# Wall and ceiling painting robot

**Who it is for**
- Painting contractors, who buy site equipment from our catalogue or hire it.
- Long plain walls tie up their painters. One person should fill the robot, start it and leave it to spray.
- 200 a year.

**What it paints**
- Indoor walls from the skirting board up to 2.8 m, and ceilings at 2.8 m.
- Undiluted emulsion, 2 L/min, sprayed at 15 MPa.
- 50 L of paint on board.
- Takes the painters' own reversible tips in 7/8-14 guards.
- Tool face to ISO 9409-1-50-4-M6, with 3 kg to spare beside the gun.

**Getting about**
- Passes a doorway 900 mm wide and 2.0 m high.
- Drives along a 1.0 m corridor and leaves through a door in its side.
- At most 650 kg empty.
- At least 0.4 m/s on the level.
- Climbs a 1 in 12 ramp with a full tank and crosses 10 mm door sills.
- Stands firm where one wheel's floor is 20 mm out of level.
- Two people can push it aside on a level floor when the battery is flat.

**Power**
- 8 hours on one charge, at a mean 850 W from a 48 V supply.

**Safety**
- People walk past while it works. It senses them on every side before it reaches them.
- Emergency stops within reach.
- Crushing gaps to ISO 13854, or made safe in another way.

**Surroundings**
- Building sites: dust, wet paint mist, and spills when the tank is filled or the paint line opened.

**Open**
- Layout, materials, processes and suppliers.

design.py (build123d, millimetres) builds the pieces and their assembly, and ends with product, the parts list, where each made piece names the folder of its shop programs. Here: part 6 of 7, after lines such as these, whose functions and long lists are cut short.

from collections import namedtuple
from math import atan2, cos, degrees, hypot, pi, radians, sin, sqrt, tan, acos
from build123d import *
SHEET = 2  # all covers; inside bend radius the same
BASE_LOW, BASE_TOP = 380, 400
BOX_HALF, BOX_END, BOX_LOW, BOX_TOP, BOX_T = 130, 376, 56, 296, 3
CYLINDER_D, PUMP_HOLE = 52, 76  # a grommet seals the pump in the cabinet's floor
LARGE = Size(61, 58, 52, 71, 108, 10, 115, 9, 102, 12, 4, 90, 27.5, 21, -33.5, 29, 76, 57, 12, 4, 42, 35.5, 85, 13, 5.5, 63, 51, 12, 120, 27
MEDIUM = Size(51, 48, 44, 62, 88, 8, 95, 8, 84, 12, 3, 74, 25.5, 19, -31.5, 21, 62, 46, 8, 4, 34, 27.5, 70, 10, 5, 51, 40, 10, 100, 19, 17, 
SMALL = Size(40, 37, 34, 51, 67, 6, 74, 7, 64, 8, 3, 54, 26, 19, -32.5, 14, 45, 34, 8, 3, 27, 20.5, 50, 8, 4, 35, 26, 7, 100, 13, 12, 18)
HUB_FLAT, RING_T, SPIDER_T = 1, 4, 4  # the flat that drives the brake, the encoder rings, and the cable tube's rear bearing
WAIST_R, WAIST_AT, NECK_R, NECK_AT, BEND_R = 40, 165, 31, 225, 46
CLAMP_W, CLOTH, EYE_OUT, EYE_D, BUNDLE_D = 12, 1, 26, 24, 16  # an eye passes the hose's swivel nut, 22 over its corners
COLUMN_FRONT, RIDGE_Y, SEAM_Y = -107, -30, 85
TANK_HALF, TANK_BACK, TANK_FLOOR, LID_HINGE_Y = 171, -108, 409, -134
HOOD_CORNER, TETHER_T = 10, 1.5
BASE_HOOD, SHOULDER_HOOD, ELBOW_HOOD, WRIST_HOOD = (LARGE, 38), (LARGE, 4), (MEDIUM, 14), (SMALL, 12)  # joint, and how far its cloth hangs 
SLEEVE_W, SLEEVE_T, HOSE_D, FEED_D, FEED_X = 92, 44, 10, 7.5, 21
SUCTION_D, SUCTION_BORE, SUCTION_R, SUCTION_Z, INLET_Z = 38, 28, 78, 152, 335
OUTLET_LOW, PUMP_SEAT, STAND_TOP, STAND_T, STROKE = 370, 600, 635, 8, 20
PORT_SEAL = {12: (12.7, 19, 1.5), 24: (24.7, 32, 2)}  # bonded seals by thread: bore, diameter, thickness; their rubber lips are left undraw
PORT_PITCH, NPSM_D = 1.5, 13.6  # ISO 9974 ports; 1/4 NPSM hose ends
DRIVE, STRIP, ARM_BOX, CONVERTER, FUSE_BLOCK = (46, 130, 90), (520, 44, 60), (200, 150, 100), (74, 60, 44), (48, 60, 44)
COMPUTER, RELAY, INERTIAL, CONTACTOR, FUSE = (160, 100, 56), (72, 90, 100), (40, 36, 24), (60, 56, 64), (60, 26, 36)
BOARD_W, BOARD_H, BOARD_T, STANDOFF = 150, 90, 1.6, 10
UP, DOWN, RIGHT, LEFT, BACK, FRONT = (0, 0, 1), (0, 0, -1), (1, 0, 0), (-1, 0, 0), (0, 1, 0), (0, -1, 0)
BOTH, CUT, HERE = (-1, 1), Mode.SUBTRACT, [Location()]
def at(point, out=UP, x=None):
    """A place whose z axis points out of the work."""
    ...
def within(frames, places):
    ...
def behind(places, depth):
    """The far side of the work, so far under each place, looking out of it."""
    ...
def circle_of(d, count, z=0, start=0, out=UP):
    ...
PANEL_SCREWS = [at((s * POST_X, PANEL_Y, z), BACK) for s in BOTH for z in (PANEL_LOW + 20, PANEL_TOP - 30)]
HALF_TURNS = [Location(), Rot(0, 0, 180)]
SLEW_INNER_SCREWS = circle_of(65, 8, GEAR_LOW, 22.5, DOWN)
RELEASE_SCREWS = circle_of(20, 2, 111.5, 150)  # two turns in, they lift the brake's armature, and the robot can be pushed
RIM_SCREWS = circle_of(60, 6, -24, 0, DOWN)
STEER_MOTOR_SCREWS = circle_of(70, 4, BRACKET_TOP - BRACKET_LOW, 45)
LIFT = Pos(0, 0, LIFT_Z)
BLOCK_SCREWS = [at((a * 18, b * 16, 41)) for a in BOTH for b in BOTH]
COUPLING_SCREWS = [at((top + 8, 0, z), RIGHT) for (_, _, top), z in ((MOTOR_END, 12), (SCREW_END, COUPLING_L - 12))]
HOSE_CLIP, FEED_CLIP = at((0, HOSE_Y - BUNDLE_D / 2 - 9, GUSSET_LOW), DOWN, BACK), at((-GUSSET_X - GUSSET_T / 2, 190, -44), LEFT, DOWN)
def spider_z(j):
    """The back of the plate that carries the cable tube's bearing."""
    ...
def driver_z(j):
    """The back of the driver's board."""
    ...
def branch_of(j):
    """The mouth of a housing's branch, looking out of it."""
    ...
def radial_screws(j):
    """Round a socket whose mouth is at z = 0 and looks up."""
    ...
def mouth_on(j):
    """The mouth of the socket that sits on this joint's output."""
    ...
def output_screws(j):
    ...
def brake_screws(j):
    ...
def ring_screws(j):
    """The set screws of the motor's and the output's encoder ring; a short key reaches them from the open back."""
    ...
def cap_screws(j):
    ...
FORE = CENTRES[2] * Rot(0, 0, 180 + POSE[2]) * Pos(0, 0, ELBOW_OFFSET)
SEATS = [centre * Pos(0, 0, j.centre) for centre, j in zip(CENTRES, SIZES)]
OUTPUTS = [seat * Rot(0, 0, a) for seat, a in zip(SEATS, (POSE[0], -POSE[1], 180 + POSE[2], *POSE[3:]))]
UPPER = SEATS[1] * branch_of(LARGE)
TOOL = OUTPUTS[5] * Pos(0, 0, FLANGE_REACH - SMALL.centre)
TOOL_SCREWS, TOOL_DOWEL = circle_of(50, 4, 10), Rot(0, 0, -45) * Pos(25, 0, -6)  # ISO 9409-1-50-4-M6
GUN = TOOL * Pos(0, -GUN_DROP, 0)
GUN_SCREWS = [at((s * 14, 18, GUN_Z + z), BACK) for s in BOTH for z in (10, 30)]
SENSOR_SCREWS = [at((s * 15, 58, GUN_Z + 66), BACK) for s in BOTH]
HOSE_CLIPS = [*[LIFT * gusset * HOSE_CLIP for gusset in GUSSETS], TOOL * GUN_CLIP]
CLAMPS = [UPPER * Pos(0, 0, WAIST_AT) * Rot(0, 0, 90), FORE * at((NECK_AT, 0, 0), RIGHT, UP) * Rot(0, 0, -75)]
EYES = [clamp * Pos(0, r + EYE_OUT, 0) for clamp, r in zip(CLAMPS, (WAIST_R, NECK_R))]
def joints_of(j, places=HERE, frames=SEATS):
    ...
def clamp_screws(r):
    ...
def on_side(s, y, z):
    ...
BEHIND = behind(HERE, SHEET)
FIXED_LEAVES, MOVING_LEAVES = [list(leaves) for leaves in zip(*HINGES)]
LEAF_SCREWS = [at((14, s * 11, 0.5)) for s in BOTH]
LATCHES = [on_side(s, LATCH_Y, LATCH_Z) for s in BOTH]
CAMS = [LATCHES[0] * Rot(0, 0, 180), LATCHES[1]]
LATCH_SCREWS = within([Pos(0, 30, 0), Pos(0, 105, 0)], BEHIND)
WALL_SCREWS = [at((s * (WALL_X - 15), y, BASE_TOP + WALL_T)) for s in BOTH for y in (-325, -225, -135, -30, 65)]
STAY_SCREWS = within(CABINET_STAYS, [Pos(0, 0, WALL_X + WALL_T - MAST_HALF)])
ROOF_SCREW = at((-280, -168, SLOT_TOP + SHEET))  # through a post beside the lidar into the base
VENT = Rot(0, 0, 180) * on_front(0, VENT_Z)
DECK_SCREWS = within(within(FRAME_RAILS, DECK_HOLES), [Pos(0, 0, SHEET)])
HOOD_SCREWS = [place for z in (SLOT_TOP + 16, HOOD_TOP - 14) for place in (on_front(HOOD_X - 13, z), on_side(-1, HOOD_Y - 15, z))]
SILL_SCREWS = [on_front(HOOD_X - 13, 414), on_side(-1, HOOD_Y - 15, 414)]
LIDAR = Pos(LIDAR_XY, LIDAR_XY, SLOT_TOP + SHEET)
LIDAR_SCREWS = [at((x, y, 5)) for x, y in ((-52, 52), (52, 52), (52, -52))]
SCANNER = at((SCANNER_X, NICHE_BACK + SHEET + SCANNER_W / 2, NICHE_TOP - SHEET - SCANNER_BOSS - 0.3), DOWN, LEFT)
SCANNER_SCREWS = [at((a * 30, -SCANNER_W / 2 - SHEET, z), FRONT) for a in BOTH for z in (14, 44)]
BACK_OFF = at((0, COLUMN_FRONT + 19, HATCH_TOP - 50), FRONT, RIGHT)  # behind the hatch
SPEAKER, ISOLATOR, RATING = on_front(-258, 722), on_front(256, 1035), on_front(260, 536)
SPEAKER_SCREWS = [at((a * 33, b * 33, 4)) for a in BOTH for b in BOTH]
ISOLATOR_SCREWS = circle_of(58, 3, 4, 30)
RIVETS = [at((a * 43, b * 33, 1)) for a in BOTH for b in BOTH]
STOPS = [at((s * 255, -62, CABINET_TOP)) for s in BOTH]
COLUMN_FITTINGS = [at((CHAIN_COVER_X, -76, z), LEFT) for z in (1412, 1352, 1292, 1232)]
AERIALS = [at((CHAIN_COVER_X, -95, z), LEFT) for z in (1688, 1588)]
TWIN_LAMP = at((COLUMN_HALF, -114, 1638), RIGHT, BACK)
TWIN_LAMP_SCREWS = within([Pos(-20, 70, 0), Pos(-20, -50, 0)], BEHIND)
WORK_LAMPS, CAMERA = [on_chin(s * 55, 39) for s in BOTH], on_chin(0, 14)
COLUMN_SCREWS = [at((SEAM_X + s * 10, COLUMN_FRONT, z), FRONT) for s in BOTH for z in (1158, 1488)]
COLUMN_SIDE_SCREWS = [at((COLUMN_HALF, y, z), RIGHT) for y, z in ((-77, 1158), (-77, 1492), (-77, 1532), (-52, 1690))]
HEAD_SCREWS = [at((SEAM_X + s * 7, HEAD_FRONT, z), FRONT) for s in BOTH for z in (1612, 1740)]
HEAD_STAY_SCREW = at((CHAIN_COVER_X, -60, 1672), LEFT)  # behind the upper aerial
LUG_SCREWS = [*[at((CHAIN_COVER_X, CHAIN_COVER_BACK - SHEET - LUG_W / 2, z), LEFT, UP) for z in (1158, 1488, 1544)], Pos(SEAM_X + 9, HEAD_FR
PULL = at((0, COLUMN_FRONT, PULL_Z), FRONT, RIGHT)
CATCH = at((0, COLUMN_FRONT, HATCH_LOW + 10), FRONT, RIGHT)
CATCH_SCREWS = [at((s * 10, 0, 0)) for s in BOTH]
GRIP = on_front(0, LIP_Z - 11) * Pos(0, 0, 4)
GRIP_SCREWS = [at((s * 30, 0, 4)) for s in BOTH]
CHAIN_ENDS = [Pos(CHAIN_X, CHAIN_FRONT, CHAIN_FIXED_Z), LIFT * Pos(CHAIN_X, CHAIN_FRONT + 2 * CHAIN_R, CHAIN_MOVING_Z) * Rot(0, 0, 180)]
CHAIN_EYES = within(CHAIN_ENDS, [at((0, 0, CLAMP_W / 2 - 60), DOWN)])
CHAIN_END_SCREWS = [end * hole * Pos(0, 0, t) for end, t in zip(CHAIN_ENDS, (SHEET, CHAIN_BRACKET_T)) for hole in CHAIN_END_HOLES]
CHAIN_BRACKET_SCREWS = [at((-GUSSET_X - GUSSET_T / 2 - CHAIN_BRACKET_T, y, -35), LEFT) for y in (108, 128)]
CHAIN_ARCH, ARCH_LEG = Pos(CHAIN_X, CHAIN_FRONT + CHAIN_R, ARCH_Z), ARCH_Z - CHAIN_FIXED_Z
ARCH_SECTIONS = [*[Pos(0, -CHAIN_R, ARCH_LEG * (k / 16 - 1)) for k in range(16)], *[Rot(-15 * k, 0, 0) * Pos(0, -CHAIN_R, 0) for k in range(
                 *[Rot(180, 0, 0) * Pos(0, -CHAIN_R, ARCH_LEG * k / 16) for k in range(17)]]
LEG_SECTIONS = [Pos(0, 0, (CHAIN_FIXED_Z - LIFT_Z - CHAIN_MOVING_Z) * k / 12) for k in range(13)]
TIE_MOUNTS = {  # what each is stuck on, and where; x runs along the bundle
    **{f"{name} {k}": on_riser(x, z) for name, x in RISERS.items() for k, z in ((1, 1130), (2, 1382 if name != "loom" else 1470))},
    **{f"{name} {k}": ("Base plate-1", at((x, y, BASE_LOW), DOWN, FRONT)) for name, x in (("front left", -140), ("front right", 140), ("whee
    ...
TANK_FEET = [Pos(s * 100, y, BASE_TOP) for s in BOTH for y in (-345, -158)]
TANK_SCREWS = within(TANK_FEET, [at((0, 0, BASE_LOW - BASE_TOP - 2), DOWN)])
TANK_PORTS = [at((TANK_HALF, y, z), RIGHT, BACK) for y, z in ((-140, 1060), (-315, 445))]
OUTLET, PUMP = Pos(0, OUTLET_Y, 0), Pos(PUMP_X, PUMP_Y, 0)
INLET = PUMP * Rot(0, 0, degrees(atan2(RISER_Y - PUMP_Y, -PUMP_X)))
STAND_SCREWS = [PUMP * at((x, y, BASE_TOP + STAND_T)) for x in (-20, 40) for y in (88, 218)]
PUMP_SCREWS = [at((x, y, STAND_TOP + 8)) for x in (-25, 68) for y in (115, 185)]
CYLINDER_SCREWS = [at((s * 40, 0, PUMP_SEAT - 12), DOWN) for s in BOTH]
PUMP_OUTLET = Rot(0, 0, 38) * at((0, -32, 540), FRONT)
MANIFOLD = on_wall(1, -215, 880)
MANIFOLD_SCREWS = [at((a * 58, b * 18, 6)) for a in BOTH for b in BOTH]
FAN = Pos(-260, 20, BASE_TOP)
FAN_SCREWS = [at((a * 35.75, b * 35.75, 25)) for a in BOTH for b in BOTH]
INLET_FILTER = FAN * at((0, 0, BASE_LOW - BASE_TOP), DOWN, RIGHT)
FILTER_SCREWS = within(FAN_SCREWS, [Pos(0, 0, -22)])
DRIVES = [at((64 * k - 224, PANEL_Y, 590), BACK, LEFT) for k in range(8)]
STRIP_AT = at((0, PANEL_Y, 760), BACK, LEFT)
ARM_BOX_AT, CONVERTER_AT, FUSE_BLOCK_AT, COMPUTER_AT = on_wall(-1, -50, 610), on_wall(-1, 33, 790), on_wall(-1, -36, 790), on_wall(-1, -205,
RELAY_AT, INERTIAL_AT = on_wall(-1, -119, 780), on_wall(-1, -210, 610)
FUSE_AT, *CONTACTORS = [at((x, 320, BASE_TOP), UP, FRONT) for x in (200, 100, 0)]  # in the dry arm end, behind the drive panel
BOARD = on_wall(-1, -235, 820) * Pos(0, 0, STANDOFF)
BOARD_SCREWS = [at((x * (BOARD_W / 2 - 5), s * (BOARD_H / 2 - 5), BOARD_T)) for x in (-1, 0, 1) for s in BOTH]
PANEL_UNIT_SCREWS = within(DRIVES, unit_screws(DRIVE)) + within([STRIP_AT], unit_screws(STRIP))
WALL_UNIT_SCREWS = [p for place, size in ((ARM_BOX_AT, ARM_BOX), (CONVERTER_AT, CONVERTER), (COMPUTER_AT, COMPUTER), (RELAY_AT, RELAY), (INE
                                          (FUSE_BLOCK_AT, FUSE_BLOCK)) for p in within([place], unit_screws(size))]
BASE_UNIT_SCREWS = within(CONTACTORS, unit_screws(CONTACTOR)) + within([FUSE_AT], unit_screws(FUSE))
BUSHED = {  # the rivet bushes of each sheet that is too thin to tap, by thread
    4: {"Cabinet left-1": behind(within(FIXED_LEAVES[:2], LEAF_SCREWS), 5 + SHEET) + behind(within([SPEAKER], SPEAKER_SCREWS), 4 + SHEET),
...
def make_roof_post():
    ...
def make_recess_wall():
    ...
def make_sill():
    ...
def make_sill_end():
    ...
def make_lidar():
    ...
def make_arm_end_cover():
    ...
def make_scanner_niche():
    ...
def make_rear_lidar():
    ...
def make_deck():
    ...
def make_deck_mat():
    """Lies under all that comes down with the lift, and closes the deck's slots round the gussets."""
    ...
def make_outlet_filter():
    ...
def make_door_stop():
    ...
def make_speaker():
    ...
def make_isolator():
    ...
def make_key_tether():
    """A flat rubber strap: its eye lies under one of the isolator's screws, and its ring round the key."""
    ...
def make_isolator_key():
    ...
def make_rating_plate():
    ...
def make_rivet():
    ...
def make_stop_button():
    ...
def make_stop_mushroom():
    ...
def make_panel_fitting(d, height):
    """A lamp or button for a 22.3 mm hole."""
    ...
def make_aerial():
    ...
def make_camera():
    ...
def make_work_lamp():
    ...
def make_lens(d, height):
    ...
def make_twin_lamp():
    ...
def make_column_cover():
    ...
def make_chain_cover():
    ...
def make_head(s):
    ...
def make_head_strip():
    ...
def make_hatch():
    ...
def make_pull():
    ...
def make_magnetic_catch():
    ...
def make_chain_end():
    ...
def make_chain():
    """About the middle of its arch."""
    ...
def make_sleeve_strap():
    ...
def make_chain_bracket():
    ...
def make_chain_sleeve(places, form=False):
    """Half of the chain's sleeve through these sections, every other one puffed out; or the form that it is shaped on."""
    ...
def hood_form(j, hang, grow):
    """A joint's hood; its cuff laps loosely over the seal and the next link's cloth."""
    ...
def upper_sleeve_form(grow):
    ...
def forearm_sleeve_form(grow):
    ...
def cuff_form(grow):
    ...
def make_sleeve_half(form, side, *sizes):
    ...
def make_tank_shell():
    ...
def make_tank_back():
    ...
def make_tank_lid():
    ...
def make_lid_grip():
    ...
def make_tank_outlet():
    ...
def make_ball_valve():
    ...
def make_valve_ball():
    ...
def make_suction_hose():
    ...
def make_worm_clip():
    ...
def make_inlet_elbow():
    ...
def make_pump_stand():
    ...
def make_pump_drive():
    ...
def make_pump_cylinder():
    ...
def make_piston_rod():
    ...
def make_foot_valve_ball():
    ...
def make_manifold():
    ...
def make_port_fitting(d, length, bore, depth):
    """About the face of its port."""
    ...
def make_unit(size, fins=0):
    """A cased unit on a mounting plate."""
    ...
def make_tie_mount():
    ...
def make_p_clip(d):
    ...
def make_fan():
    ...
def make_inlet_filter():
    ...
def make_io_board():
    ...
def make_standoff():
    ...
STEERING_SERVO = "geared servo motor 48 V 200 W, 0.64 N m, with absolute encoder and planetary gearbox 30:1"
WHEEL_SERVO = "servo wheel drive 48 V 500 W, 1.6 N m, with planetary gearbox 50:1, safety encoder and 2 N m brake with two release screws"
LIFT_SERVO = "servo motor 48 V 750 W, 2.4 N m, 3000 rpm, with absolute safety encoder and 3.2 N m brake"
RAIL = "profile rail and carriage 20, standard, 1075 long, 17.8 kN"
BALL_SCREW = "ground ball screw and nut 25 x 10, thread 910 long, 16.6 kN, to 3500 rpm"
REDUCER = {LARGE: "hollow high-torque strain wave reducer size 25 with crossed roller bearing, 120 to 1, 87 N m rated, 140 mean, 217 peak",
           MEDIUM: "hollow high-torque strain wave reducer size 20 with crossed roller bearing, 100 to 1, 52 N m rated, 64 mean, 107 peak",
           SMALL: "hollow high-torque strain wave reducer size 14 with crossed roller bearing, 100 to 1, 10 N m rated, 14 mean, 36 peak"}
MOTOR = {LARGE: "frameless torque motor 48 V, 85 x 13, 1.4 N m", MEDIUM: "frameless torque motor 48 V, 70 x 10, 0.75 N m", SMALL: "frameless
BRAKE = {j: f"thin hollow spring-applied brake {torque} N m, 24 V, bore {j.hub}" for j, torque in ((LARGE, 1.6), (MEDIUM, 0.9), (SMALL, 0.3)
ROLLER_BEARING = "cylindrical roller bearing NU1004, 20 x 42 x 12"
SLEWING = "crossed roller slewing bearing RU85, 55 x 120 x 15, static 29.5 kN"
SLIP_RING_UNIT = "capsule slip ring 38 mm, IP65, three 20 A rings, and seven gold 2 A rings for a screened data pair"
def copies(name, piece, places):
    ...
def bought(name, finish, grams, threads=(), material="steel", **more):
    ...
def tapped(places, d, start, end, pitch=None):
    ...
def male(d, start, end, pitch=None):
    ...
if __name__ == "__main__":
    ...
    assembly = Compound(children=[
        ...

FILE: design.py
        *copies("Large brake", make_brake(LARGE), joints_of(LARGE)),  # Large brake
        *copies("Medium brake", make_brake(MEDIUM), joints_of(MEDIUM)),  # Medium brake
        *copies("Small brake", make_brake(SMALL), joints_of(SMALL)),  # Small brake
        *copies("Large brake disc", make_brake_disc(LARGE), joints_of(LARGE)),  # Large brake disc
        *copies("Medium brake disc", make_brake_disc(MEDIUM), joints_of(MEDIUM)),  # Medium brake disc
        *copies("Small brake disc", make_brake_disc(SMALL), joints_of(SMALL)),  # Small brake disc
        *copies("Large motor encoder ring", make_motor_encoder_ring(LARGE), joints_of(LARGE)),  # Large motor encoder ring
        *copies("Medium motor encoder ring", make_motor_encoder_ring(MEDIUM), joints_of(MEDIUM)),  # Medium motor encoder ring
        *copies("Small motor encoder ring", make_motor_encoder_ring(SMALL), joints_of(SMALL)),  # Small motor encoder ring
        *copies("Large output encoder ring", make_output_encoder_ring(LARGE), joints_of(LARGE)),  # Large output encoder ring
        *copies("Medium output encoder ring", make_output_encoder_ring(MEDIUM), joints_of(MEDIUM)),  # Medium output encoder ring
        *copies("Small output encoder ring", make_output_encoder_ring(SMALL), joints_of(SMALL)),  # Small output encoder ring
        *copies("Large ring set screw", make_set_screw(2, 4), joints_of(LARGE, ring_screws(LARGE))),  # Large ring set screw
        *copies("Medium ring set screw", make_set_screw(2, 4), joints_of(MEDIUM, ring_screws(MEDIUM))),  # Medium ring set screw
        *copies("Small ring set screw", make_set_screw(2, 4), joints_of(SMALL, ring_screws(SMALL))),  # Small ring set screw

        *copies("Large spider", make_spider(LARGE), joints_of(LARGE)),  # Large spider
        *copies("Medium spider", make_spider(MEDIUM), joints_of(MEDIUM)),  # Medium spider
        *copies("Small spider", make_spider(SMALL), joints_of(SMALL)),  # Small spider
        *copies("Large tube bearing", make_ring(LARGE.journal, LARGE.bearing, SPIDER_T), joints_of(LARGE, [Pos(0, 0, spider_z(LARGE))])),  # Large tube bearing
        *copies("Medium tube bearing", make_ring(MEDIUM.journal, MEDIUM.bearing, SPIDER_T), joints_of(MEDIUM, [Pos(0, 0, spider_z(MEDIUM))])),  # Medium tube bearing
        *copies("Small tube bearing", make_ring(SMALL.journal, SMALL.bearing, SPIDER_T), joints_of(SMALL, [Pos(0, 0, spider_z(SMALL))])),  # Small tube bearing
        *copies("Large spider spacer", make_ring(3.2, 6, LARGE.brake + 8), joints_of(LARGE, behind(brake_screws(LARGE), spider_z(LARGE) + SPIDER_T - driver_z(LARGE)))),  # Large spider spacer
        *copies("Medium spider spacer", make_ring(3.2, 6, MEDIUM.brake + 8), joints_of(MEDIUM, behind(brake_screws(MEDIUM), spider_z(MEDIUM) + SPIDER_T - driver_z(MEDIUM)))),  # Medium spider spacer
        *copies("Small spider spacer", make_ring(3.2, 6, SMALL.brake + 8), joints_of(SMALL, behind(brake_screws(SMALL), spider_z(SMALL) + SPIDER_T - driver_z(SMALL)))),  # Small spider spacer
        *copies("Large joint driver", make_joint_driver(LARGE), joints_of(LARGE)),  # Large joint driver
        *copies("Medium joint driver", make_joint_driver(MEDIUM), joints_of(MEDIUM)),  # Medium joint driver
        *copies("Small joint driver", make_joint_driver(SMALL), joints_of(SMALL)),  # Small joint driver
        *copies("Wrist fuse", make_wrist_fuse(), [SEATS[2] * at((21, 16, driver_z(MEDIUM)), DOWN, RIGHT)]),  # Wrist fuse
        *copies("Large driver screw", make_cap_screw(3, 35), joints_of(LARGE, brake_screws(LARGE))),  # Large driver screw
        *copies("Medium driver screw", make_cap_screw(3, 35), joints_of(MEDIUM, brake_screws(MEDIUM))),  # Medium driver screw
        *copies("Small driver screw", make_cap_screw(3, 30), joints_of(SMALL, brake_screws(SMALL))),  # Small driver screw
        *copies("Large output flange", make_output_flange(LARGE), joints_of(LARGE, frames=OUTPUTS)),  # Large output flange
        *copies("Medium output flange", make_output_flange(MEDIUM), joints_of(MEDIUM, frames=OUTPUTS)),  # Medium output flange
        *copies("Small output flange", make_output_flange(SMALL), joints_of(SMALL, frames=OUTPUTS)),  # Small output flange
        *copies("Large output screw", make_cap_screw(4, 10), joints_of(LARGE, output_screws(LARGE), OUTPUTS)),  # Large output screw
        *copies("Medium output screw", make_cap_screw(4, 10), joints_of(MEDIUM, output_screws(MEDIUM), OUTPUTS)),  # Medium output screw
        *copies("Small output screw", make_cap_screw(3, 10), joints_of(SMALL, output_screws(SMALL), OUTPUTS)),  # Small output screw
        *copies("Large cable tube", make_cable_tube(LARGE), joints_of(LARGE, frames=OUTPUTS)),  # Large cable tube
        *copies("Medium cable tube", make_cable_tube(MEDIUM), joints_of(MEDIUM, frames=OUTPUTS)),  # Medium cable tube
        *copies("Small cable tube", make_cable_tube(SMALL), joints_of(SMALL, frames=OUTPUTS)),  # Small cable tube
        *copies("Large tube bush", make_tube_bush(LARGE), joints_of(LARGE, [Pos(0, 0, LARGE.face + 5.5)], OUTPUTS)),  # Large tube bush
        *copies("Medium tube bush", make_tube_bush(MEDIUM), joints_of(MEDIUM, [Pos(0, 0, MEDIUM.face + 5.5)], OUTPUTS)),  # Medium tube bush
        *copies("Small tube bush", make_tube_bush(SMALL), joints_of(SMALL, [Pos(0, 0, SMALL.face + 5.5)], OUTPUTS)),  # Small tube bush
        *copies("Large bus grommet", make_bus_grommet(LARGE), joints_of(LARGE, [at((0, 0, driver_z(LARGE)), DOWN)])),  # Large bus grommet
        *copies("Medium bus grommet", make_bus_grommet(MEDIUM), joints_of(MEDIUM, [at((0, 0, driver_z(MEDIUM)), DOWN)])),  # Medium bus grommet
        *copies("Small bus grommet", make_bus_grommet(SMALL), joints_of(SMALL, [at((0, 0, driver_z(SMALL)), DOWN)])),  # Small bus grommet
        *copies("Large joint seal", make_joint_seal(LARGE), joints_of(LARGE)),  # Large joint seal
        *copies("Medium joint seal", make_joint_seal(MEDIUM), joints_of(MEDIUM)),  # Medium joint seal
        *copies("Small joint seal", make_joint_seal(SMALL), joints_of(SMALL)),  # Small joint seal
        *copies("Large joint cap", make_joint_cap(LARGE), joints_of(LARGE)),  # Large joint cap
        *copies("Medium joint cap", make_joint_cap(MEDIUM), joints_of(MEDIUM)),  # Medium joint cap
        *copies("Small joint cap", make_joint_cap(SMALL), joints_of(SMALL)),  # Small joint cap
        *copies("Large cap screw", make_countersunk_screw(3, 8), joints_of(LARGE, cap_screws(LARGE))),  # Large cap screw
        *copies("Medium cap screw", make_countersunk_screw(3, 8), joints_of(MEDIUM, cap_screws(MEDIUM))),  # Medium cap screw
        *copies("Small cap screw", make_countersunk_screw(3, 8), joints_of(SMALL, cap_screws(SMALL))),  # Small cap screw
        *copies("Large socket screw", make_countersunk_screw(3, 10), joints_of(LARGE, within([mouth_on(LARGE)], radial_screws(LARGE)), OUTPUTS)),  # Large socket screw
        *copies("Medium socket screw", make_countersunk_screw(3, 10), joints_of(MEDIUM, within([mouth_on(MEDIUM)], radial_screws(MEDIUM)), OUTPUTS)),  # Medium socket screw
        *copies("Small socket screw", make_countersunk_screw(3, 10), joints_of(SMALL, within([mouth_on(SMALL)], radial_screws(SMALL)), OUTPUTS)),  # Small socket screw
        *copies("Upper arm", make_upper_arm(), [UPPER]),  # Upper arm
        *copies("Forearm", make_forearm(), [FORE]),  # Forearm
        *copies("Shoulder link screw", make_countersunk_screw(3, 10), within([UPPER], radial_screws(LARGE))),  # Shoulder link screw
        *copies("Elbow link screw", make_countersunk_screw(3, 10), within([SEATS[2] * branch_of(MEDIUM)], radial_screws(MEDIUM))),  # Elbow link screw
        *copies("Wrist link screw", make_countersunk_screw(3, 10), within([SEATS[3] * branch_of(SMALL)], radial_screws(SMALL))),  # Wrist link screw
        *copies("Tool flange", make_tool_flange(), [TOOL]),  # Tool flange
        *copies("Tool dowel", make_dowel(6, 12), [TOOL * TOOL_DOWEL]),  # Tool dowel
        *copies("Gun flange", make_gun_flange(), [TOOL]),  # Gun flange
        *copies("Gun arm", make_gun_arm(), [TOOL]),  # Gun arm
        *copies("Tool screw", make_cap_screw(6, 20), within([TOOL], TOOL_SCREWS)),  # Tool screw
        *copies("Spray gun", make_gun(), [GUN]),  # Spray gun
        *copies("Gun needle", make_gun_needle(), [GUN]),  # Gun needle
        *copies("Tip guard", make_tip_guard(), [GUN]),  # Tip guard
        *copies("Gun screw", make_cap_screw(5, 16), within([TOOL], GUN_SCREWS)),  # Gun screw
        *copies("Distance sensor", make_distance_sensor(), [TOOL]),  # Distance sensor
        *copies("Sensor screw", make_cap_screw(4, 45), within([TOOL], SENSOR_SCREWS)),  # Sensor screw
        *copies("Upper arm clamp", make_hose_clamp(WAIST_R), within(CLAMPS[:1], HALF_TURNS)),  # Upper arm clamp
        *copies("Forearm clamp", make_hose_clamp(NECK_R), within(CLAMPS[1:], HALF_TURNS)),  # Forearm clamp
        *copies("Hose grommet", make_grommet(BUNDLE_D, EYE_D, CLAMP_W, True), EYES),  # Hose grommet
        *copies("Clamp screw", make_cap_screw(4, 20), within(CLAMPS[:1], clamp_screws(WAIST_R)) + within(CLAMPS[1:], clamp_screws(NECK_R))),  # Clamp screw
        *copies("Base sleeve left", make_sleeve_half(hood_form, -1, *BASE_HOOD), SEATS[:1]),  # Base sleeve left
        *copies("Base sleeve right", make_sleeve_half(hood_form, 1, *BASE_HOOD), SEATS[:1]),  # Base sleeve right
        *copies("Shoulder sleeve left", make_sleeve_half(hood_form, -1, *SHOULDER_HOOD), SEATS[1:2]),  # Shoulder sleeve left
        *copies("Shoulder sleeve right", make_sleeve_half(hood_form, 1, *SHOULDER_HOOD), SEATS[1:2]),  # Shoulder sleeve right
        *copies("Elbow sleeve left", make_sleeve_half(hood_form, -1, *ELBOW_HOOD), SEATS[2:3]),  # Elbow sleeve left
        *copies("Elbow sleeve right", make_sleeve_half(hood_form, 1, *ELBOW_HOOD), SEATS[2:3]),  # Elbow sleeve right
        *copies("Wrist sleeve left", make_sleeve_half(hood_form, -1, *WRIST_HOOD), SEATS[3:]),  # Wrist sleeve left
        *copies("Wrist sleeve right", make_sleeve_half(hood_form, 1, *WRIST_HOOD), SEATS[3:]),  # Wrist sleeve right
        *copies("Upper arm sleeve", make_sleeve_half(upper_sleeve_form, 1), within([UPPER], HALF_TURNS)),  # Upper arm sleeve
        *copies("Forearm sleeve left", make_sleeve_half(forearm_sleeve_form, -1), [FORE]),  # Forearm sleeve left
        *copies("Forearm sleeve right", make_sleeve_half(forearm_sleeve_form, 1), [FORE]),  # Forearm sleeve right
        *copies("Gun cuff left", make_sleeve_half(cuff_form, -1), [TOOL * Rot(0, 0, 90)]),  # Gun cuff left
        *copies("Gun cuff right", make_sleeve_half(cuff_form, 1), [TOOL * Rot(0, 0, 90)]),  # Gun cuff right
        *copies("Chain end", make_chain_end(), CHAIN_ENDS),  # Chain end
        *copies("Energy chain", make_chain(), [CHAIN_ARCH]),  # Energy chain
        *copies("Chain end screw", make_button_screw(6, 16), CHAIN_END_SCREWS),  # Chain end screw
        *copies("Chain grommet", make_grommet(BUNDLE_D - 1.5, EYE_D, CLAMP_W, True), CHAIN_EYES),  # Chain grommet
        *copies("Sleeve strap", make_sleeve_strap(), CHAIN_ENDS),  # Sleeve strap
        *copies("Chain bracket", make_chain_bracket(), [LIFT]),  # Chain bracket
        *copies("Chain bracket screw, thread lock", make_button_screw(6, 16), within([LIFT], CHAIN_BRACKET_SCREWS)),  # Chain bracket screw, thread lock
        *copies("Chain arch sleeve", make_chain_sleeve(ARCH_SECTIONS), within([CHAIN_ARCH], HALF_TURNS)),  # Chain arch sleeve
        *copies("Chain leg sleeve", make_chain_sleeve(LEG_SECTIONS), within(CHAIN_ENDS[1:], HALF_TURNS)),  # Chain leg sleeve
        *copies("Cabinet left", make_cabinet(-1), HERE),  # Cabinet left
        *copies("Cabinet right", make_cabinet(1), HERE),  # Cabinet right
        *copies("Cabinet wall left", make_cabinet_wall(-1), HERE),  # Cabinet wall left
        *copies("Cabinet wall right", make_cabinet_wall(1), HERE),  # Cabinet wall right
        *copies("Cabinet screw", make_button_screw(6, 12), WALL_SCREWS),  # Cabinet screw
        *copies("Stay screw", make_button_screw(6, 16), STAY_SCREWS),  # Stay screw
        *copies("Chain well wall", make_well_wall(), HERE),  # Chain well wall
        *copies("Door left", make_door(-1), HERE),  # Door left
        *copies("Door right", make_door(1), HERE),  # Door right
        *copies("Hinge fixed leaf", make_hinge_leaf(True), FIXED_LEAVES),  # Hinge fixed leaf
        *copies("Hinge moving leaf", make_hinge_leaf(False), MOVING_LEAVES),  # Hinge moving leaf
        *copies("Rivet bush M4", make_rivet_bush(4, SHEET), sum(BUSHED[4].values(), [])),  # Rivet bush M4
        *copies("Rivet bush M5", make_rivet_bush(5, BOX_T), sum(BUSHED[5].values(), [])),  # Rivet bush M5
        *copies("Fixed leaf screw", make_countersunk_screw(4, 10), within(FIXED_LEAVES, LEAF_SCREWS)),  # Fixed leaf screw
        *copies("Moving leaf screw", make_countersunk_screw(4, 10), within(MOVING_LEAVES, LEAF_SCREWS)),  # Moving leaf screw
        *copies("Latch case", make_latch_case(), LATCHES),  # Latch case
        *copies("Latch barrel", make_latch_barrel(), CAMS),  # Latch barrel
        *copies("Latch cam", make_latch_cam(), CAMS),  # Latch cam
        *copies("Latch screw", make_button_screw(4, 8), within(LATCHES, LATCH_SCREWS)),  # Latch screw
        *copies("Cam screw", make_cam_screw(), within(CAMS, [at((0, 0, -8), DOWN)])),  # Cam screw
        *copies("Lidar hood", make_lidar_hood(), HERE),  # Lidar hood
        *copies("Hood frame", make_hood_frame(), HERE),  # Hood frame
        *copies("Recess floor", make_recess_floor(), HERE),  # Recess floor
        *copies("Recess roof", make_recess_roof(), HERE),  # Recess roof
        *copies("Roof post", make_roof_post(), [ROOF_SCREW]),  # Roof post
        *copies("Roof post screw", make_cap_screw(6, 110), [ROOF_SCREW]),  # Roof post screw
        *copies("Recess wall", make_recess_wall(), HERE),  # Recess wall
        *copies("Sill", make_sill(), HERE),  # Sill
        *copies("Sill end", make_sill_end(), HERE),  # Sill end
        *copies("Hood screw", make_button_screw(4, 6), HOOD_SCREWS + SILL_SCREWS),  # Hood screw
        *copies("Lidar", make_lidar(), [LIDAR]),  # Lidar
        *copies("Lidar screw", make_button_screw(4, 10), within([LIDAR], LIDAR_SCREWS)),  # Lidar screw
        *copies("Arm end cover", make_arm_end_cover(), HERE),  # Arm end cover
        *copies("Deck", make_deck(), HERE),  # Deck
        *copies("Deck mat", make_deck_mat(), HERE),  # Deck mat
        *copies("Scanner niche", make_scanner_niche(), HERE),  # Scanner niche
        *copies("Rear lidar", make_rear_lidar(), [SCANNER]),  # Rear lidar
        *copies("Rear lidar screw", make_cap_screw(5, 10), within([SCANNER], SCANNER_SCREWS)),  # Rear lidar screw
        *copies("Outlet filter", make_outlet_filter(), [VENT]),  # Outlet filter
        *copies("Door stop", make_door_stop(), [on_side(s, SEAM_Y + 4, 600) for s in BOTH]),  # Door stop
        *copies("Deck screw", make_button_screw(5, 10), DECK_SCREWS),  # Deck screw
        *copies("Speaker", make_speaker(), [SPEAKER]),  # Speaker
        *copies("Speaker screw", make_button_screw(4, 8), within([SPEAKER], SPEAKER_SCREWS)),  # Speaker screw
        *copies("Isolator", make_isolator(), [ISOLATOR]),  # Isolator
        *copies("Isolator key", make_isolator_key(), [ISOLATOR]),  # Isolator key
        *copies("Key tether", make_key_tether(), [ISOLATOR]),  # Key tether
        *copies("Isolator screw", make_button_screw(4, 10), [ISOLATOR * screw * Pos(0, 0, TETHER_T * (k == 1)) for k, screw in enumerate(ISOLATOR_SCREWS)]),  # Isolator screw
        *copies("Rating plate", make_rating_plate(), [RATING]),  # Rating plate
        *copies("Rivet", make_rivet(), within([RATING], RIVETS)),  # Rivet
        *copies("Emergency stop button", make_stop_button(), STOPS),  # Emergency stop button
        *copies("Emergency stop mushroom", make_stop_mushroom(), STOPS),  # Emergency stop mushroom
        *copies("Stop legend disc", make_ring(22.3, 60, 1), STOPS),  # Stop legend disc
        *copies("Signal lamp", make_panel_fitting(30, 17), COLUMN_FITTINGS[:2]),  # Signal lamp
        *copies("Reset button", make_panel_fitting(25, 2), COLUMN_FITTINGS[2:3]),  # Reset button
        *copies("Start button", make_panel_fitting(25, 2), COLUMN_FITTINGS[3:]),  # Start button
        *copies("Back-off button", make_panel_fitting(25, 2), [BACK_OFF]),  # Back-off button
        *copies("Ring nut M22", make_ring(22, 29, 5), within([*STOPS, *COLUMN_FITTINGS, BACK_OFF], BEHIND)),  # Ring nut M22
        *copies("Aerial", make_aerial(), AERIALS),  # Aerial
        *copies("Camera", make_camera(), [CAMERA]),  # Camera
        *copies("Ring nut M12", make_ring(12, 17, 3), within(AERIALS + [CAMERA], BEHIND)),  # Ring nut M12
        *copies("Work lamp", make_work_lamp(), WORK_LAMPS),  # Work lamp
        *copies("Work lamp lens", make_lens(48, 2), within(WORK_LAMPS, [Pos(0, 0, 1)])),  # Work lamp lens
        *copies("Ring nut M48", make_ring(48, 56, 5), within(WORK_LAMPS, BEHIND)),  # Ring nut M48
        *copies("Twin lamp", make_twin_lamp(), [TWIN_LAMP]),  # Twin lamp
        *copies("Twin lamp lens", make_lens(30, 20), [TWIN_LAMP * Pos(-13, s * 50, 6) for s in BOTH]),  # Twin lamp lens
        *copies("Twin lamp screw", make_button_screw(4, 6), within([TWIN_LAMP], TWIN_LAMP_SCREWS)),  # Twin lamp screw
        *copies("Column cover", make_column_cover(), HERE),  # Column cover
        *copies("Chain cover", make_chain_cover(), HERE),  # Chain cover
        *copies("Head left", make_head(-1), HERE),  # Head left
        *copies("Head right", make_head(1), HERE),  # Head right
        *copies("Head strip", make_head_strip(), HERE),  # Head strip
        *copies("Head screw", make_button_screw(4, 6), HEAD_SCREWS),  # Head screw
        *copies("Cover lug screw", make_button_screw(4, 8), LUG_SCREWS),  # Cover lug screw
        *copies("Head stay screw", make_button_screw(6, 12), [HEAD_STAY_SCREW]),  # Head stay screw
        *copies("Column screw", make_button_screw(4, 6), COLUMN_SCREWS + COLUMN_SIDE_SCREWS),  # Column screw
        *copies("Hatch", make_hatch(), HERE),  # Hatch
        *copies("Hatch pull", make_pull(), [PULL]),  # Hatch pull
        *copies("Magnetic catch", make_magnetic_catch(), [CATCH]),  # Magnetic catch
        *copies("Catch screw", make_button_screw(3, 6), within([CATCH], CATCH_SCREWS)),  # Catch screw
        *copies("Tank shell", make_tank_shell(), HERE),  # Tank shell
        *copies("Tank back", make_tank_back(), HERE),  # Tank back
        *copies("Tank foot", make_ring(8, 25, TANK_FLOOR - BASE_TOP), TANK_FEET),  # Tank foot
        *copies("Tank boss", make_ring(12, 25, 12), within(TANK_PORTS, BEHIND)),  # Tank boss
        *copies("Tank outlet", make_tank_outlet(), [OUTLET]),  # Tank outlet
        *copies("Tank washer", make_ring(8.4, 24, 2), within(TANK_SCREWS, [Pos(0, 0, -2)])),  # Tank washer
        *copies("Tank screw", make_cap_screw(8, 30), TANK_SCREWS),  # Tank screw
        *copies("Tank lid", make_tank_lid(), HERE),  # Tank lid
        *copies("Lid grip", make_lid_grip(), [GRIP]),  # Lid grip
        *copies("Lid grip screw", make_countersunk_screw(4, 6), within([GRIP], GRIP_SCREWS)),  # Lid grip screw
        *copies("Ball valve", make_ball_valve(), [OUTLET]),  # Ball valve
        *copies("Valve ball", make_valve_ball(), [OUTLET * Pos(0, 0, 328)]),  # Valve ball
        *copies("Suction hose", make_suction_hose(), HERE),  # Suction hose
        *copies("Hose clip", make_worm_clip(), [OUTLET * Pos(0, 0, SUCTION_Z + 11), INLET * at((58, 0, INLET_Z), RIGHT, FRONT)]),  # Hose clip
        *copies("Inlet elbow", make_inlet_elbow(), [INLET]),  # Inlet elbow
        *copies("Pump stand", make_pump_stand(), [PUMP]),  # Pump stand
        *copies("Pump stand screw", make_cap_screw(8, 20), STAND_SCREWS),  # Pump stand screw
        *copies("Pump drive", make_pump_drive(), [PUMP]),  # Pump drive
        *copies("Pump cylinder", make_pump_cylinder(), [PUMP]),  # Pump cylinder
        *copies("Pump grommet", make_grommet(CYLINDER_D - 2, PUMP_HOLE, BASE_TOP - BASE_LOW), [PUMP * at((0, 0, (BASE_LOW + BASE_TOP) / 2), DOWN)]),  # Pump grommet
        *copies("Pump piston rod", make_piston_rod(), [PUMP]),  # Pump piston rod
        *copies("Throat packing", make_ring(16.05, 36, 25), [PUMP * Pos(0, 0, 560)]),  # Throat packing
        *copies("Piston packing", make_ring(22.05, 36, 25), [PUMP * Pos(0, 0, 465)]),  # Piston packing
        *copies("Outlet fitting", make_port_fitting(NPSM_D, 26, 6, 10), [PUMP * PUMP_OUTLET]),  # Outlet fitting
        *copies("Foot valve ball", make_foot_valve_ball(), [PUMP * Pos(0, 0, 406)]),  # Foot valve ball
        *copies("Cylinder screw", make_cap_screw(8, 25), within([PUMP], CYLINDER_SCREWS)),  # Cylinder screw
        *copies("Pump screw", make_cap_screw(8, 20), within([PUMP], within(PUMP_SCREWS[:2], [at((0, 0, -11 - STAND_T), DOWN)]) + PUMP_SCREWS[2:])),  # Pump screw
        *copies("Filter manifold", make_manifold(), [MANIFOLD]),  # Filter manifold
        *copies("Manifold screw", make_button_screw(4, 10), within([MANIFOLD], MANIFOLD_SCREWS)),  # Manifold screw
        *copies("Return fitting", make_port_fitting(NPSM_D, 26, 6, 14), TANK_PORTS[:1]),  # Return fitting
        *copies("Level sensor", make_port_fitting(20, 45, 0, 14), TANK_PORTS[1:]),  # Level sensor
        *copies("Bonded seal M12", make_ring(*PORT_SEAL[12]), [*TANK_PORTS, PUMP * PUMP_OUTLET]),  # Bonded seal M12
        *copies("Bonded seal M24", make_ring(*PORT_SEAL[24]), behind([OUTLET * Pos(0, 0, OUTLET_LOW), PUMP * Pos(0, 0, 370)], 0)),  # Bonded seal M24
        *copies("Drive panel", make_drive_panel(), HERE),  # Drive panel
        *copies("Drive panel screw", make_button_screw(5, 10), PANEL_SCREWS),  # Drive panel screw
        *copies("Servo drive", make_unit(DRIVE, 3), DRIVES),  # Servo drive
        *copies("Distribution strip", make_unit(STRIP, 10), [STRIP_AT]),  # Distribution strip
        *copies("Arm controller", make_unit(ARM_BOX, 12), [ARM_BOX_AT]),  # Arm controller
        *copies("Converter", make_unit(CONVERTER), [CONVERTER_AT]),  # Converter
        *copies("Fuse block", make_unit(FUSE_BLOCK), [FUSE_BLOCK_AT]),  # Fuse block
        *copies("Computer", make_unit(COMPUTER, 12), [COMPUTER_AT]),  # Computer
        *copies("Safety relay", make_unit(RELAY), [RELAY_AT]),  # Safety relay
        *copies("Inertial sensor", make_unit(INERTIAL), [INERTIAL_AT]),  # Inertial sensor
        *copies("Contactor", make_unit(CONTACTOR), CONTACTORS),  # Contactor
        *copies("Main fuse", make_unit(FUSE), [FUSE_AT]),  # Main fuse
        *copies("Panel unit screw", make_button_screw(4, 6), PANEL_UNIT_SCREWS),  # Panel unit screw
        *copies("Wall unit screw", make_button_screw(4, 6), WALL_UNIT_SCREWS),  # Wall unit screw
        *copies("Base unit screw", make_button_screw(4, 10), BASE_UNIT_SCREWS),  # Base unit screw
        *copies("Fan", make_fan(), [FAN]),  # Fan
        *copies("Tie mount", make_tie_mount(), [place for _, place in TIE_MOUNTS.values()]),  # Tie mount
        *copies("Hose P-clip", make_p_clip(BUNDLE_D), HOSE_CLIPS),  # Hose P-clip
        *copies("Cable P-clip", make_p_clip(FEED_D + 0.5), [LIFT * FEED_CLIP]),  # Cable P-clip
        *copies("Clip screw", make_button_screw(5, 10), within([LIFT * FEED_CLIP, *HOSE_CLIPS], [Pos(0, 0, 1.6)])),  # Clip screw
        *copies("Fan screw", make_cap_screw(4, 35), within([FAN], FAN_SCREWS)),  # Fan screw
        *copies("Inlet filter", make_inlet_filter(), [INLET_FILTER]),  # Inlet filter
        *copies("Inlet filter screw", make_button_screw(4, 10), within([INLET_FILTER], FILTER_SCREWS)),  # Inlet filter screw
        *copies("IO board", make_io_board(), [BOARD]),  # IO board
        *copies("Board standoff", make_standoff(), within(within([BOARD], BOARD_SCREWS), [Pos(0, 0, -BOARD_T - STANDOFF)])),  # Board standoff
        *copies("Board screw", make_button_screw(3, 6), within([BOARD], BOARD_SCREWS)),  # Board screw
    ])

    product = {
        "name": "Autonomous wall spray painting robot",
        "yearly": 200,
        "pieces": {
            "Base plate": {"folder": "base_plate", "material": "mild steel S235", "finish": "dark grey paint"},
            "Base rib": {"folder": "base_rib", "material": "mild steel S235", "finish": "dark grey paint"},
            "Spill kerb": {"folder": "spill_kerb", "material": "mild steel S235", "finish": "dark grey paint"},
            "Pivot hanger": {"folder": "pivot_hanger", "material": "mild steel S235", "finish": "dark grey paint"},
            "Battery box": {"folder": "battery_box", "material": "steel DC01", "finish": "#eef1f7 paint"},
            "Battery guide": {"folder": "battery_guide", "material": "mild steel S235", "finish": "#eef1f7 paint"},
            "Skirt corner": {"folder": "skirt_corner", "material": "mild steel S235", "finish": "#eef1f7 paint"},
            "Frame post": {"folder": "frame_post", "material": "mild steel S235", "finish": "dark grey paint"},
            "Frame rail": {"folder": "frame_rail", "material": "mild steel S235", "finish": "dark grey paint"},
            "Battery": bought("LiFePO4 battery 51.2 V 150 Ah with protection board, thermistors and charging socket", "dark grey paint", 68000),

            "Battery clamp": {"folder": "battery_clamp", "material": "steel DC01", "finish": "zinc steel"},
            "Battery clamp screw": {"bought": "ISO7380 M5x10"},
            "Battery lid": {"folder": "battery_lid", "material": "steel DC01", "finish": "#eef1f7 paint"},
            "Lid knob": bought("knurled thumb screw M5 x 7", "black plastic", 5, male(5, 0, -7)),
            "End skirt": {"folder": "end_skirt", "material": "steel DC01", "finish": "#eef1f7 paint"},
            "Side skirt": {"folder": "side_skirt", "material": "steel DC01", "finish": "#eef1f7 paint"},
            "Skirt screw": {"bought": "ISO7380 M5x10"},
            "Bumper": bought("four-wire pressure-sensitive safety edge 18 x 10, self-adhesive, 740 long with one 45 degree corner and an M8 socket", "black rubber", 120, material="rubber EPDM"),
            "Axle beam": {"folder": "axle_beam", "material": "structural steel S355", "finish": "blackened steel"},
            "Axle post": {"folder": "axle_post", "material": "mild steel S235", "finish": "blackened steel"},
            "Axle post screw": {"bought": "ISO4762 M10x130"},
            "Pivot block": {"folder": "pivot_block", "material": "mild steel S235", "finish": "blackened steel"},
            "Pivot block screw": {"bought": "ISO4762 M10x90"},
            "Pivot bush": bought("flanged sintered bronze bush ISO 2795, 25 x 32 x 32, flange 39 x 3.5", "bronze", 78, material="bronze"),
            "Pivot shim": bought("shim washer DIN 988, 25 x 35 x 1.2", "bright steel", 4),
            "Pivot pin": {"folder": "pivot_pin", "material": "alloy steel 42CrMo4", "finish": "blackened steel"},
            "Pivot washer": bought("large washer ISO 7093 M10", "zinc steel", 12),
            "Pivot screw, thread lock": {"bought": "ISO4762 M10x16"},
            "Rocker buffer": bought("rubber buffer 40 x 80 with M10 stud", "black rubber", 140, male(10, 0, -15), "rubber"),
            "Slewing bearing outer ring": bought(SLEWING, "ground steel", 631),
            "Slewing bearing inner ring": bought(SLEWING, "ground steel", 369, tapped(SLEW_INNER_SCREWS, 5, 23, 38)),
            "Outer ring screw": {"bought": "ISO4762 M5x20"},
            "Inner ring screw": {"bought": "ISO4762 M5x35"},
            "Turntable gear": {"folder": "turntable_gear", "material": "steel C45", "finish": "blackened steel"},
            "Intermediate gear": {"folder": "intermediate_gear", "material": "steel C45", "finish": "blackened steel"},
            "Gear bush": bought("sintered bronze bush 25 x 30 x 30", "bronze", 44, material="bronze"),
            "Gear axle": {"folder": "gear_axle", "material": "alloy steel 42CrMo4", "finish": "blackened steel"},
            "Gear axle screw": {"bought": "ISO4762 M10x55"},
            "Steering pinion": {"folder": "steering_pinion", "material": "steel C45", "finish": "blackened steel"},
            "Pinion washer": bought("mudguard washer 5.3 x 20", "zinc steel", 3),
            "Pinion screw, thread lock": {"bought": "ISO4762 M5x12"},
            "Steering bracket": {"folder": "steering_bracket", "material": "mild steel S235", "finish": "blackened steel"},
            "Bracket spacer": {"folder": "bracket_spacer", "material": "mild steel S235", "finish": "blackened steel"},
            "Bracket dowel": {"bought": "ISO2338 6x20"},
            "Bracket screw": {"bought": "ISO4762 M8x70"},
            "Steering motor": bought(STEERING_SERVO, "black paint", 2200, tapped(STEER_MOTOR_SCREWS, 5, 8, 20)),
            "Steering motor shaft": bought(STEERING_SERVO, "bright steel", 100, tapped(HERE, 5, -37.5, -23.5)),
            "Steering motor screw": {"bought": "ISO4762 M5x16"},
            "Drive cheek": {"folder": "drive_cheek", "material": "mild steel S235", "finish": "zinc steel"},
            "Fork cheek": {"folder": "fork_cheek", "material": "mild steel S235", "finish": "zinc steel"},
            "Drive cheek screw": {"bought": "ISO4762 M8x25"},
            "Fork cheek screw": {"bought": "ISO4762 M8x25"},
            "Wheel drive": bought(WHEEL_SERVO, "aluminium", 5600, tapped(RELEASE_SCREWS, 4, 0, 12)),
            "Wheel drive output": bought(WHEEL_SERVO, "bright steel", 850, tapped(RIM_SCREWS, 8, 10, 19.8)),
            "Brake release screw": {"bought": "ISO4026 M4x10"},
            "Wheel drive screw, thread lock": {"bought": "ISO4762 M6x20"},
            "Slip ring plate": {"folder": "slip_ring_plate", "material": "mild steel S235", "finish": "zinc steel"},
            "Slip ring plate screw": {"bought": "ISO4762 M5x12"},
            "Drip tray": {"folder": "drip_tray", "material": "aluminium 6061-T6", "finish": "aluminium"},
            "Drip tray screw": {"bought": "ISO4762 M5x16"},
            "Slip ring": bought(SLIP_RING_UNIT, "black plastic", 110, material="aluminium"),
            "Slip ring rotor": bought(SLIP_RING_UNIT, "aluminium", 35, material="aluminium"),
            "Slip ring screw": {"bought": "ISO7380 M4x8"},
            "Slip ring bush": bought("NBR rubber bush 16 x 40 x 12 with flange", "black rubber", 18, material="rubber"),
            "Cheek grommet": bought("slit EPDM cable grommet 9 x 18 x 25", "black rubber", 6, material="rubber"),
            "Drive rim": {"folder": "drive_rim", "material": "mild steel S235", "finish": "zinc steel"},
            "Rim screw, thread lock": {"bought": "ISO4762 M8x18"},
            "Idler rim": {"folder": "idler_rim", "material": "mild steel S235", "finish": "zinc steel"},
            "Idler axle": {"folder": "idler_axle", "material": "steel C45", "finish": "blackened steel"},
            "Wheel bearing outer ring": {"bought": "BEARING 6204"},
            "Wheel bearing inner ring": {"bought": "BEARING 6204"},
            "Idler spacer": {"folder": "idler_spacer", "material": "mild steel S235", "finish": "zinc steel"},
            "Axle bolt": {"bought": "ISO4017 M12x30", "finish": "blackened steel"},
            "Tyre": bought("solid polyurethane tyre 200 x 60, 92 Shore A, for bonding on a 172 rim", "#3c3f44 rubber", 590, material="polyurethane"),
            "Mast foot": {"folder": "mast_foot", "material": "mild steel S235", "finish": "light grey paint"},
            "Mast upright": {"folder": "mast_upright", "material": "mild steel S235", "finish": "light grey paint"},
            "Mast cap": {"folder": "mast_cap", "material": "mild steel S235", "finish": "light grey paint"},
            "Rail seat": {"folder": "rail_seat", "material": "mild steel S235", "finish": "light grey paint"},
            "Bearing seat": {"folder": "bearing_seat", "material": "mild steel S235", "finish": "light grey paint"},
            "Mast tie": {"folder": "mast_tie", "material": "mild steel S235", "finish": "light grey paint"},
            "Hatch wall": {"folder": "hatch_wall", "material": "steel DC01", "finish": "light grey paint"},
            "Mast guard": {"folder": "mast_guard", "material": "steel DC01", "finish": "#eef1f7 paint"},
            "Column strip": {"folder": "column_strip", "material": "mild steel S235", "finish": "light grey paint"},
            "Chain cover back": {"folder": "chain_cover_back", "material": "steel DC01", "finish": "#eef1f7 paint"},
            "Cabinet stay": {"folder": "cabinet_stay", "material": "mild steel S235", "finish": "light grey paint"},
            "Head stay": {"folder": "head_stay", "material": "mild steel S235", "finish": "light grey paint"},
            "Cover lug": {"folder": "cover_lug", "material": "mild steel S235", "finish": "light grey paint"},
            "Mast screw": {"bought": "ISO4762 M12x40"},
            "Lift rail": bought(RAIL, "ground steel", 2380),
            "Rail block": bought(RAIL, "ground steel", 300, tapped(BLOCK_SCREWS, 5, 11, 17)),
            "Rail screw": {"bought": "ISO4762 M5x18"},
            "Rail block screw": {"bought": "ISO4762 M5x16"},
            "Ball screw": bought(BALL_SCREW, "bright steel", 3500, male(20, -28, -43, 1)),
            "Ball nut": bought(BALL_SCREW, "grey steel", 572),
            "Ball nut screw": {"bought": "ISO4762 M6x25"},
            "Nut bracket": {"folder": "nut_bracket", "material": "mild steel S235", "finish": "blackened steel"},
            "Nut bracket screw, thread lock": {"bought": "ISO4762 M8x16"},
            "Fixed bearing block": {"folder": "fixed_bearing_block", "material": "mild steel S235", "finish": "blackened steel"},
            "Floating bearing block": {"folder": "floating_bearing_block", "material": "mild steel S235", "finish": "blackened steel"},
            "Bearing block screw": {"bought": "ISO4762 M8x65"},
            "Thrust bearing outer ring": bought("matched pair of angular contact bearings 7204, 20 x 47 x 28", "ground steel", 140),
            "Thrust bearing inner ring": bought("matched pair of angular contact bearings 7204, 20 x 47 x 28", "ground steel", 80),
            "Floating bearing outer ring": bought(ROLLER_BEARING, "bright steel", 55),
            "Floating bearing inner ring": bought(ROLLER_BEARING, "bright steel", 20),
            "Bearing lock nut": bought("bearing lock nut M20 x 1", "blackened steel", 35, tapped(HERE, 20, -10, 0, 1)),
            "Motor mount": {"folder": "motor_mount", "material": "aluminium 6061-T6", "finish": "anodised aluminium"},
            "Motor mount screw": {"bought": "ISO4762 M6x45"},
            "Lift motor": bought(LIFT_SERVO, "black paint", 3600),
            "Lift motor shaft": bought(LIFT_SERVO, "bright steel", 130),
            "Lift motor screw": {"bought": "ISO4762 M6x25"},
            "Lift coupling": bought("backlash-free jaw coupling 40 x 66, 17 N m, keyed bores 19 and 15", "aluminium", 150, tapped(COUPLING_SCREWS, 5, 0, 7.8), "aluminium"),
            "Coupling set screw": {"bought": "ISO4026 M5x8"},
            "Lift buffer": bought("rubber buffer 20 x 15 with M6 stud", "black rubber", 10, male(6, 0, -8), "rubber"),
            "Limit switch": bought("inductive proximity switch 24 V PNP, block 18 x 18 x 36, sensing face on its upper side, range 8 mm", "orange plastic", 30, material="plastic"),
            "Limit switch screw": {"bought": "ISO4762 M3x25"},
            "Carriage plate": {"folder": "carriage_plate", "material": "aluminium 6061-T6", "finish": "anodised aluminium"},
            "Platform gusset": {"folder": "platform_gusset", "material": "aluminium 6061-T6", "finish": "#eef1f7 paint"},
            "Gusset screw": {"bought": "ISO4762 M6x20"},
            "Platform": {"folder": "platform", "material": "aluminium 6061-T6", "finish": "#eef1f7 paint"},
            "Platform screw": {"bought": "ISO4762 M6x20"},
            "Dust cover": {"folder": "dust_cover", "material": "steel DC01", "finish": "#eef1f7 paint"},
            "Dust cover spacer": bought("spacer sleeve 5.3 x 10 x 4", "aluminium", 0.6, material="aluminium"),
            "Dust cover screw": {"bought": "ISO4762 M5x16"},
            "Mast brush left": bought("self-adhesive strip brush seal 36 high, 925 long, nylon bristles, left hand", "light grey plastic", 70, material="PA6", flexible=True),
            "Mast brush right": bought("self-adhesive strip brush seal 36 high, 925 long, nylon bristles, right hand", "light grey plastic", 70, material="PA6", flexible=True),
            "Dust cover top screw": {"bought": "ISO7380 M5x10"},
            "Arm foot": {"folder": "arm_foot", "material": "aluminium 6061-T6", "finish": "anodised aluminium"},
            "Arm foot screw": {"bought": "ISO4762 M8x25"},
            "Arm foot dowel": {"bought": "ISO2338 6x20"},
            "Large housing": {"folder": "large_housing", "material": "aluminium A356", "finish": "white paint"},
            "Medium housing": {"folder": "medium_housing", "material": "aluminium A356", "finish": "white paint"},
            "Small housing": {"folder": "small_housing", "material": "aluminium A356", "finish": "white paint"},
            "Large reducer": bought(REDUCER[LARGE], "grey steel", 1428),
            "Medium reducer": bought(REDUCER[MEDIUM], "grey steel", 938),
            "Small reducer": bought(REDUCER[SMALL], "grey steel", 483),
            "Large reducer output": bought(REDUCER[LARGE], "bright steel", 420, tapped(output_screws(LARGE), LARGE.out_m, 4, 12)),
            "Medium reducer output": bought(REDUCER[MEDIUM], "bright steel", 276, tapped(output_screws(MEDIUM), MEDIUM.out_m, 4, 12)),
            "Small reducer output": bought(REDUCER[SMALL], "bright steel", 142, tapped(output_screws(SMALL), SMALL.out_m, 4, 12)),
            "Large wave generator": bought(REDUCER[LARGE], "bright steel", 200, tapped(circle_of(LARGE.in_circle, 3, LARGE.low, 60, DOWN), 3, 0, 5.3)),
            "Medium wave generator": bought(REDUCER[MEDIUM], "bright steel", 120, tapped(circle_of(MEDIUM.in_circle, 3, MEDIUM.low, 60, DOWN), 3, 0, 5.3)),
            "Small wave generator": bought(REDUCER[SMALL], "bright steel", 74, tapped(circle_of(SMALL.in_circle, 3, SMALL.low, 60, DOWN), 3, 0, 5.3)),
            "Large reducer screw": {"bought": "ISO4762 M4x16"},
            "Medium reducer screw": {"bought": "ISO4762 M3x14"},
            "Small reducer screw": {"bought": "ISO4762 M3x14"},
            "Large stator": bought(MOTOR[LARGE], "copper", 334),
            "Medium stator": bought(MOTOR[MEDIUM], "copper", 193),
            "Small stator": bought(MOTOR[SMALL], "copper", 84),
            "Large rotor": bought(MOTOR[LARGE], "nickel", 120),
            "Medium rotor": bought(MOTOR[MEDIUM], "nickel", 72),
            "Small rotor": bought(MOTOR[SMALL], "nickel", 33),
            "Large rotor hub": {"folder": "large_rotor_hub", "material": "stainless steel 303", "finish": "stainless steel"},
            "Medium rotor hub": {"folder": "medium_rotor_hub", "material": "stainless steel 303", "finish": "stainless steel"},
            "Small rotor hub": {"folder": "small_rotor_hub", "material": "stainless steel 303", "finish": "stainless steel"},
            "Large hub screw": {"bought": "ISO4762 M3x8"},
            "Medium hub screw": {"bought": "ISO4762 M3x8"},
            "Small hub screw": {"bought": "ISO4762 M3x30"},
            "Large brake": bought(BRAKE[LARGE], "blackened steel", 230),
            "Medium brake": bought(BRAKE[MEDIUM], "blackened steel", 130),
            "Small brake": bought(BRAKE[SMALL], "blackened steel", 55),
            "Large brake disc": bought(BRAKE[LARGE], "bright steel", 40),
            "Medium brake disc": bought(BRAKE[MEDIUM], "bright steel", 28),
            "Small brake disc": bought(BRAKE[SMALL], "bright steel", 13),
            "Large motor encoder ring": bought("magnetic encoder ring on a set screw hub, bore 51", "black plastic", 12, tapped(ring_screws(LARGE)[:1], 2, 0, 3)),
            "Medium motor encoder ring": bought("magnetic encoder ring on a set screw hub, bore 40", "black plastic", 10, tapped(ring_screws(MEDIUM)[:1], 2, 0, 3)),
            "Small motor encoder ring": bought("magnetic encoder ring on a set screw hub, bore 26", "black plastic", 6, tapped(ring_screws(SMALL)[:1], 2, 0, 3)),
            "Large output encoder ring": bought("absolute magnetic encoder ring on a set screw hub, 18 bit, bore 25", "black plastic", 20, tapped(ring_screws(LARGE)[1:], 2, -4, 4)),
            "Medium output encoder ring": bought("absolute magnetic encoder ring on a set screw hub, 18 bit, bore 17", "black plastic", 15, tapped(ring_screws(MEDIUM)[1:], 2, -4, 4)),
            "Small output encoder ring": bought("absolute magnetic encoder ring on a set screw hub, 18 bit, bore 12", "black plastic", 8, tapped(ring_screws(SMALL)[1:], 2, -4, 4)),
            "Large ring set screw": {"bought": "ISO4026 M2x4"},
            "Medium ring set screw": {"bought": "ISO4026 M2x4"},
            "Small ring set screw": {"bought": "ISO4026 M2x4"},
            "Large spider": {"folder": "large_spider", "material": "aluminium 6061-T6", "finish": "aluminium"},
            "Medium spider": {"folder": "medium_spider", "material": "aluminium 6061-T6", "finish": "aluminium"},
            "Small spider": {"folder": "small_spider", "material": "aluminium 6061-T6", "finish": "aluminium"},
            "Large tube bearing": bought("thin-section ball bearing 6705, 25 x 32 x 4", "ground steel", 7),
            "Medium tube bearing": bought("thin-section ball bearing 6703, 17 x 23 x 4", "ground steel", 4),
            "Small tube bearing": bought("thin-section ball bearing 6701, 12 x 18 x 4", "ground steel", 3),
            "Large spider spacer": bought("spacer sleeve 3.2 x 6 x 20", "aluminium", 1, material="aluminium"),
            "Medium spider spacer": bought("spacer sleeve 3.2 x 6 x 18", "aluminium", 1, material="aluminium"),
            "Small spider spacer": bought("spacer sleeve 3.2 x 6 x 15", "aluminium", 1, material="aluminium"),
            "Large joint driver": bought("hollow servo driver module 100 mm, 48 V 15 A, CAN, with two encoder readers and brake output", "green plastic", 70, material="FR4"),
            "Medium joint driver": bought("hollow servo driver module 85 mm, 48 V 10 A, CAN, with two encoder readers and brake output", "green plastic", 55, material="FR4"),
            "Small joint driver": bought("hollow servo driver module 65 mm, 48 V 5 A, CAN, with two encoder readers and brake output", "green plastic", 30, material="FR4"),
            "Wrist fuse": bought("miniature fuse 3 A 125 V DC in a holder with leads", "black plastic", 2, material="plastic"),
            "Large driver screw": {"bought": "ISO4762 M3x35"},
            "Medium driver screw": {"bought": "ISO4762 M3x35"},
            "Small driver screw": {"bought": "ISO4762 M3x30"},
            "Large output flange": {"folder": "large_output_flange", "material": "aluminium 6061-T6", "finish": "anodised aluminium"},
            "Medium output flange": {"folder": "medium_output_flange", "material": "aluminium 6061-T6", "finish": "anodised aluminium"},
            "Small output flange": {"folder": "small_output_flange", "material": "aluminium 6061-T6", "finish": "anodised aluminium"},
            "Large output screw": {"bought": "ISO4762 M4x10"},
            "Medium output screw": {"bought": "ISO4762 M4x10"},
            "Small output screw": {"bought": "ISO4762 M3x10"},
            "Large cable tube": {"folder": "large_cable_tube", "material": "aluminium 6061-T6", "finish": "aluminium"},
            "Medium cable tube": {"folder": "medium_cable_tube", "material": "aluminium 6061-T6", "finish": "aluminium"},
            "Small cable tube": {"folder": "small_cable_tube", "material": "aluminium 6061-T6", "finish": "aluminium"},
            "Large tube bush": bought("flanged TPE tube end bush for a 23 mm bore, 6 long", "black rubber", 0.8, material="TPE"),
            "Medium tube bush": bought("flanged TPE tube end bush for a 15 mm bore, 6 long", "black rubber", 0.5, material="TPE"),
            "Small tube bush": bought("flanged TPE tube end bush for a 10 mm bore, 6 long", "black rubber", 0.3, material="TPE"),
            "Large bus grommet": bought("silicone membrane grommet 4 x 31 x 1.6", "black rubber", 2.4, material="silicone"),
            "Medium bus grommet": bought("silicone membrane grommet 2.2 x 23 x 1.6", "black rubber", 1.4, material="silicone"),
            "Small bus grommet": bought("silicone membrane grommet 2.2 x 16 x 1.6", "black rubber", 0.7, material="silicone"),
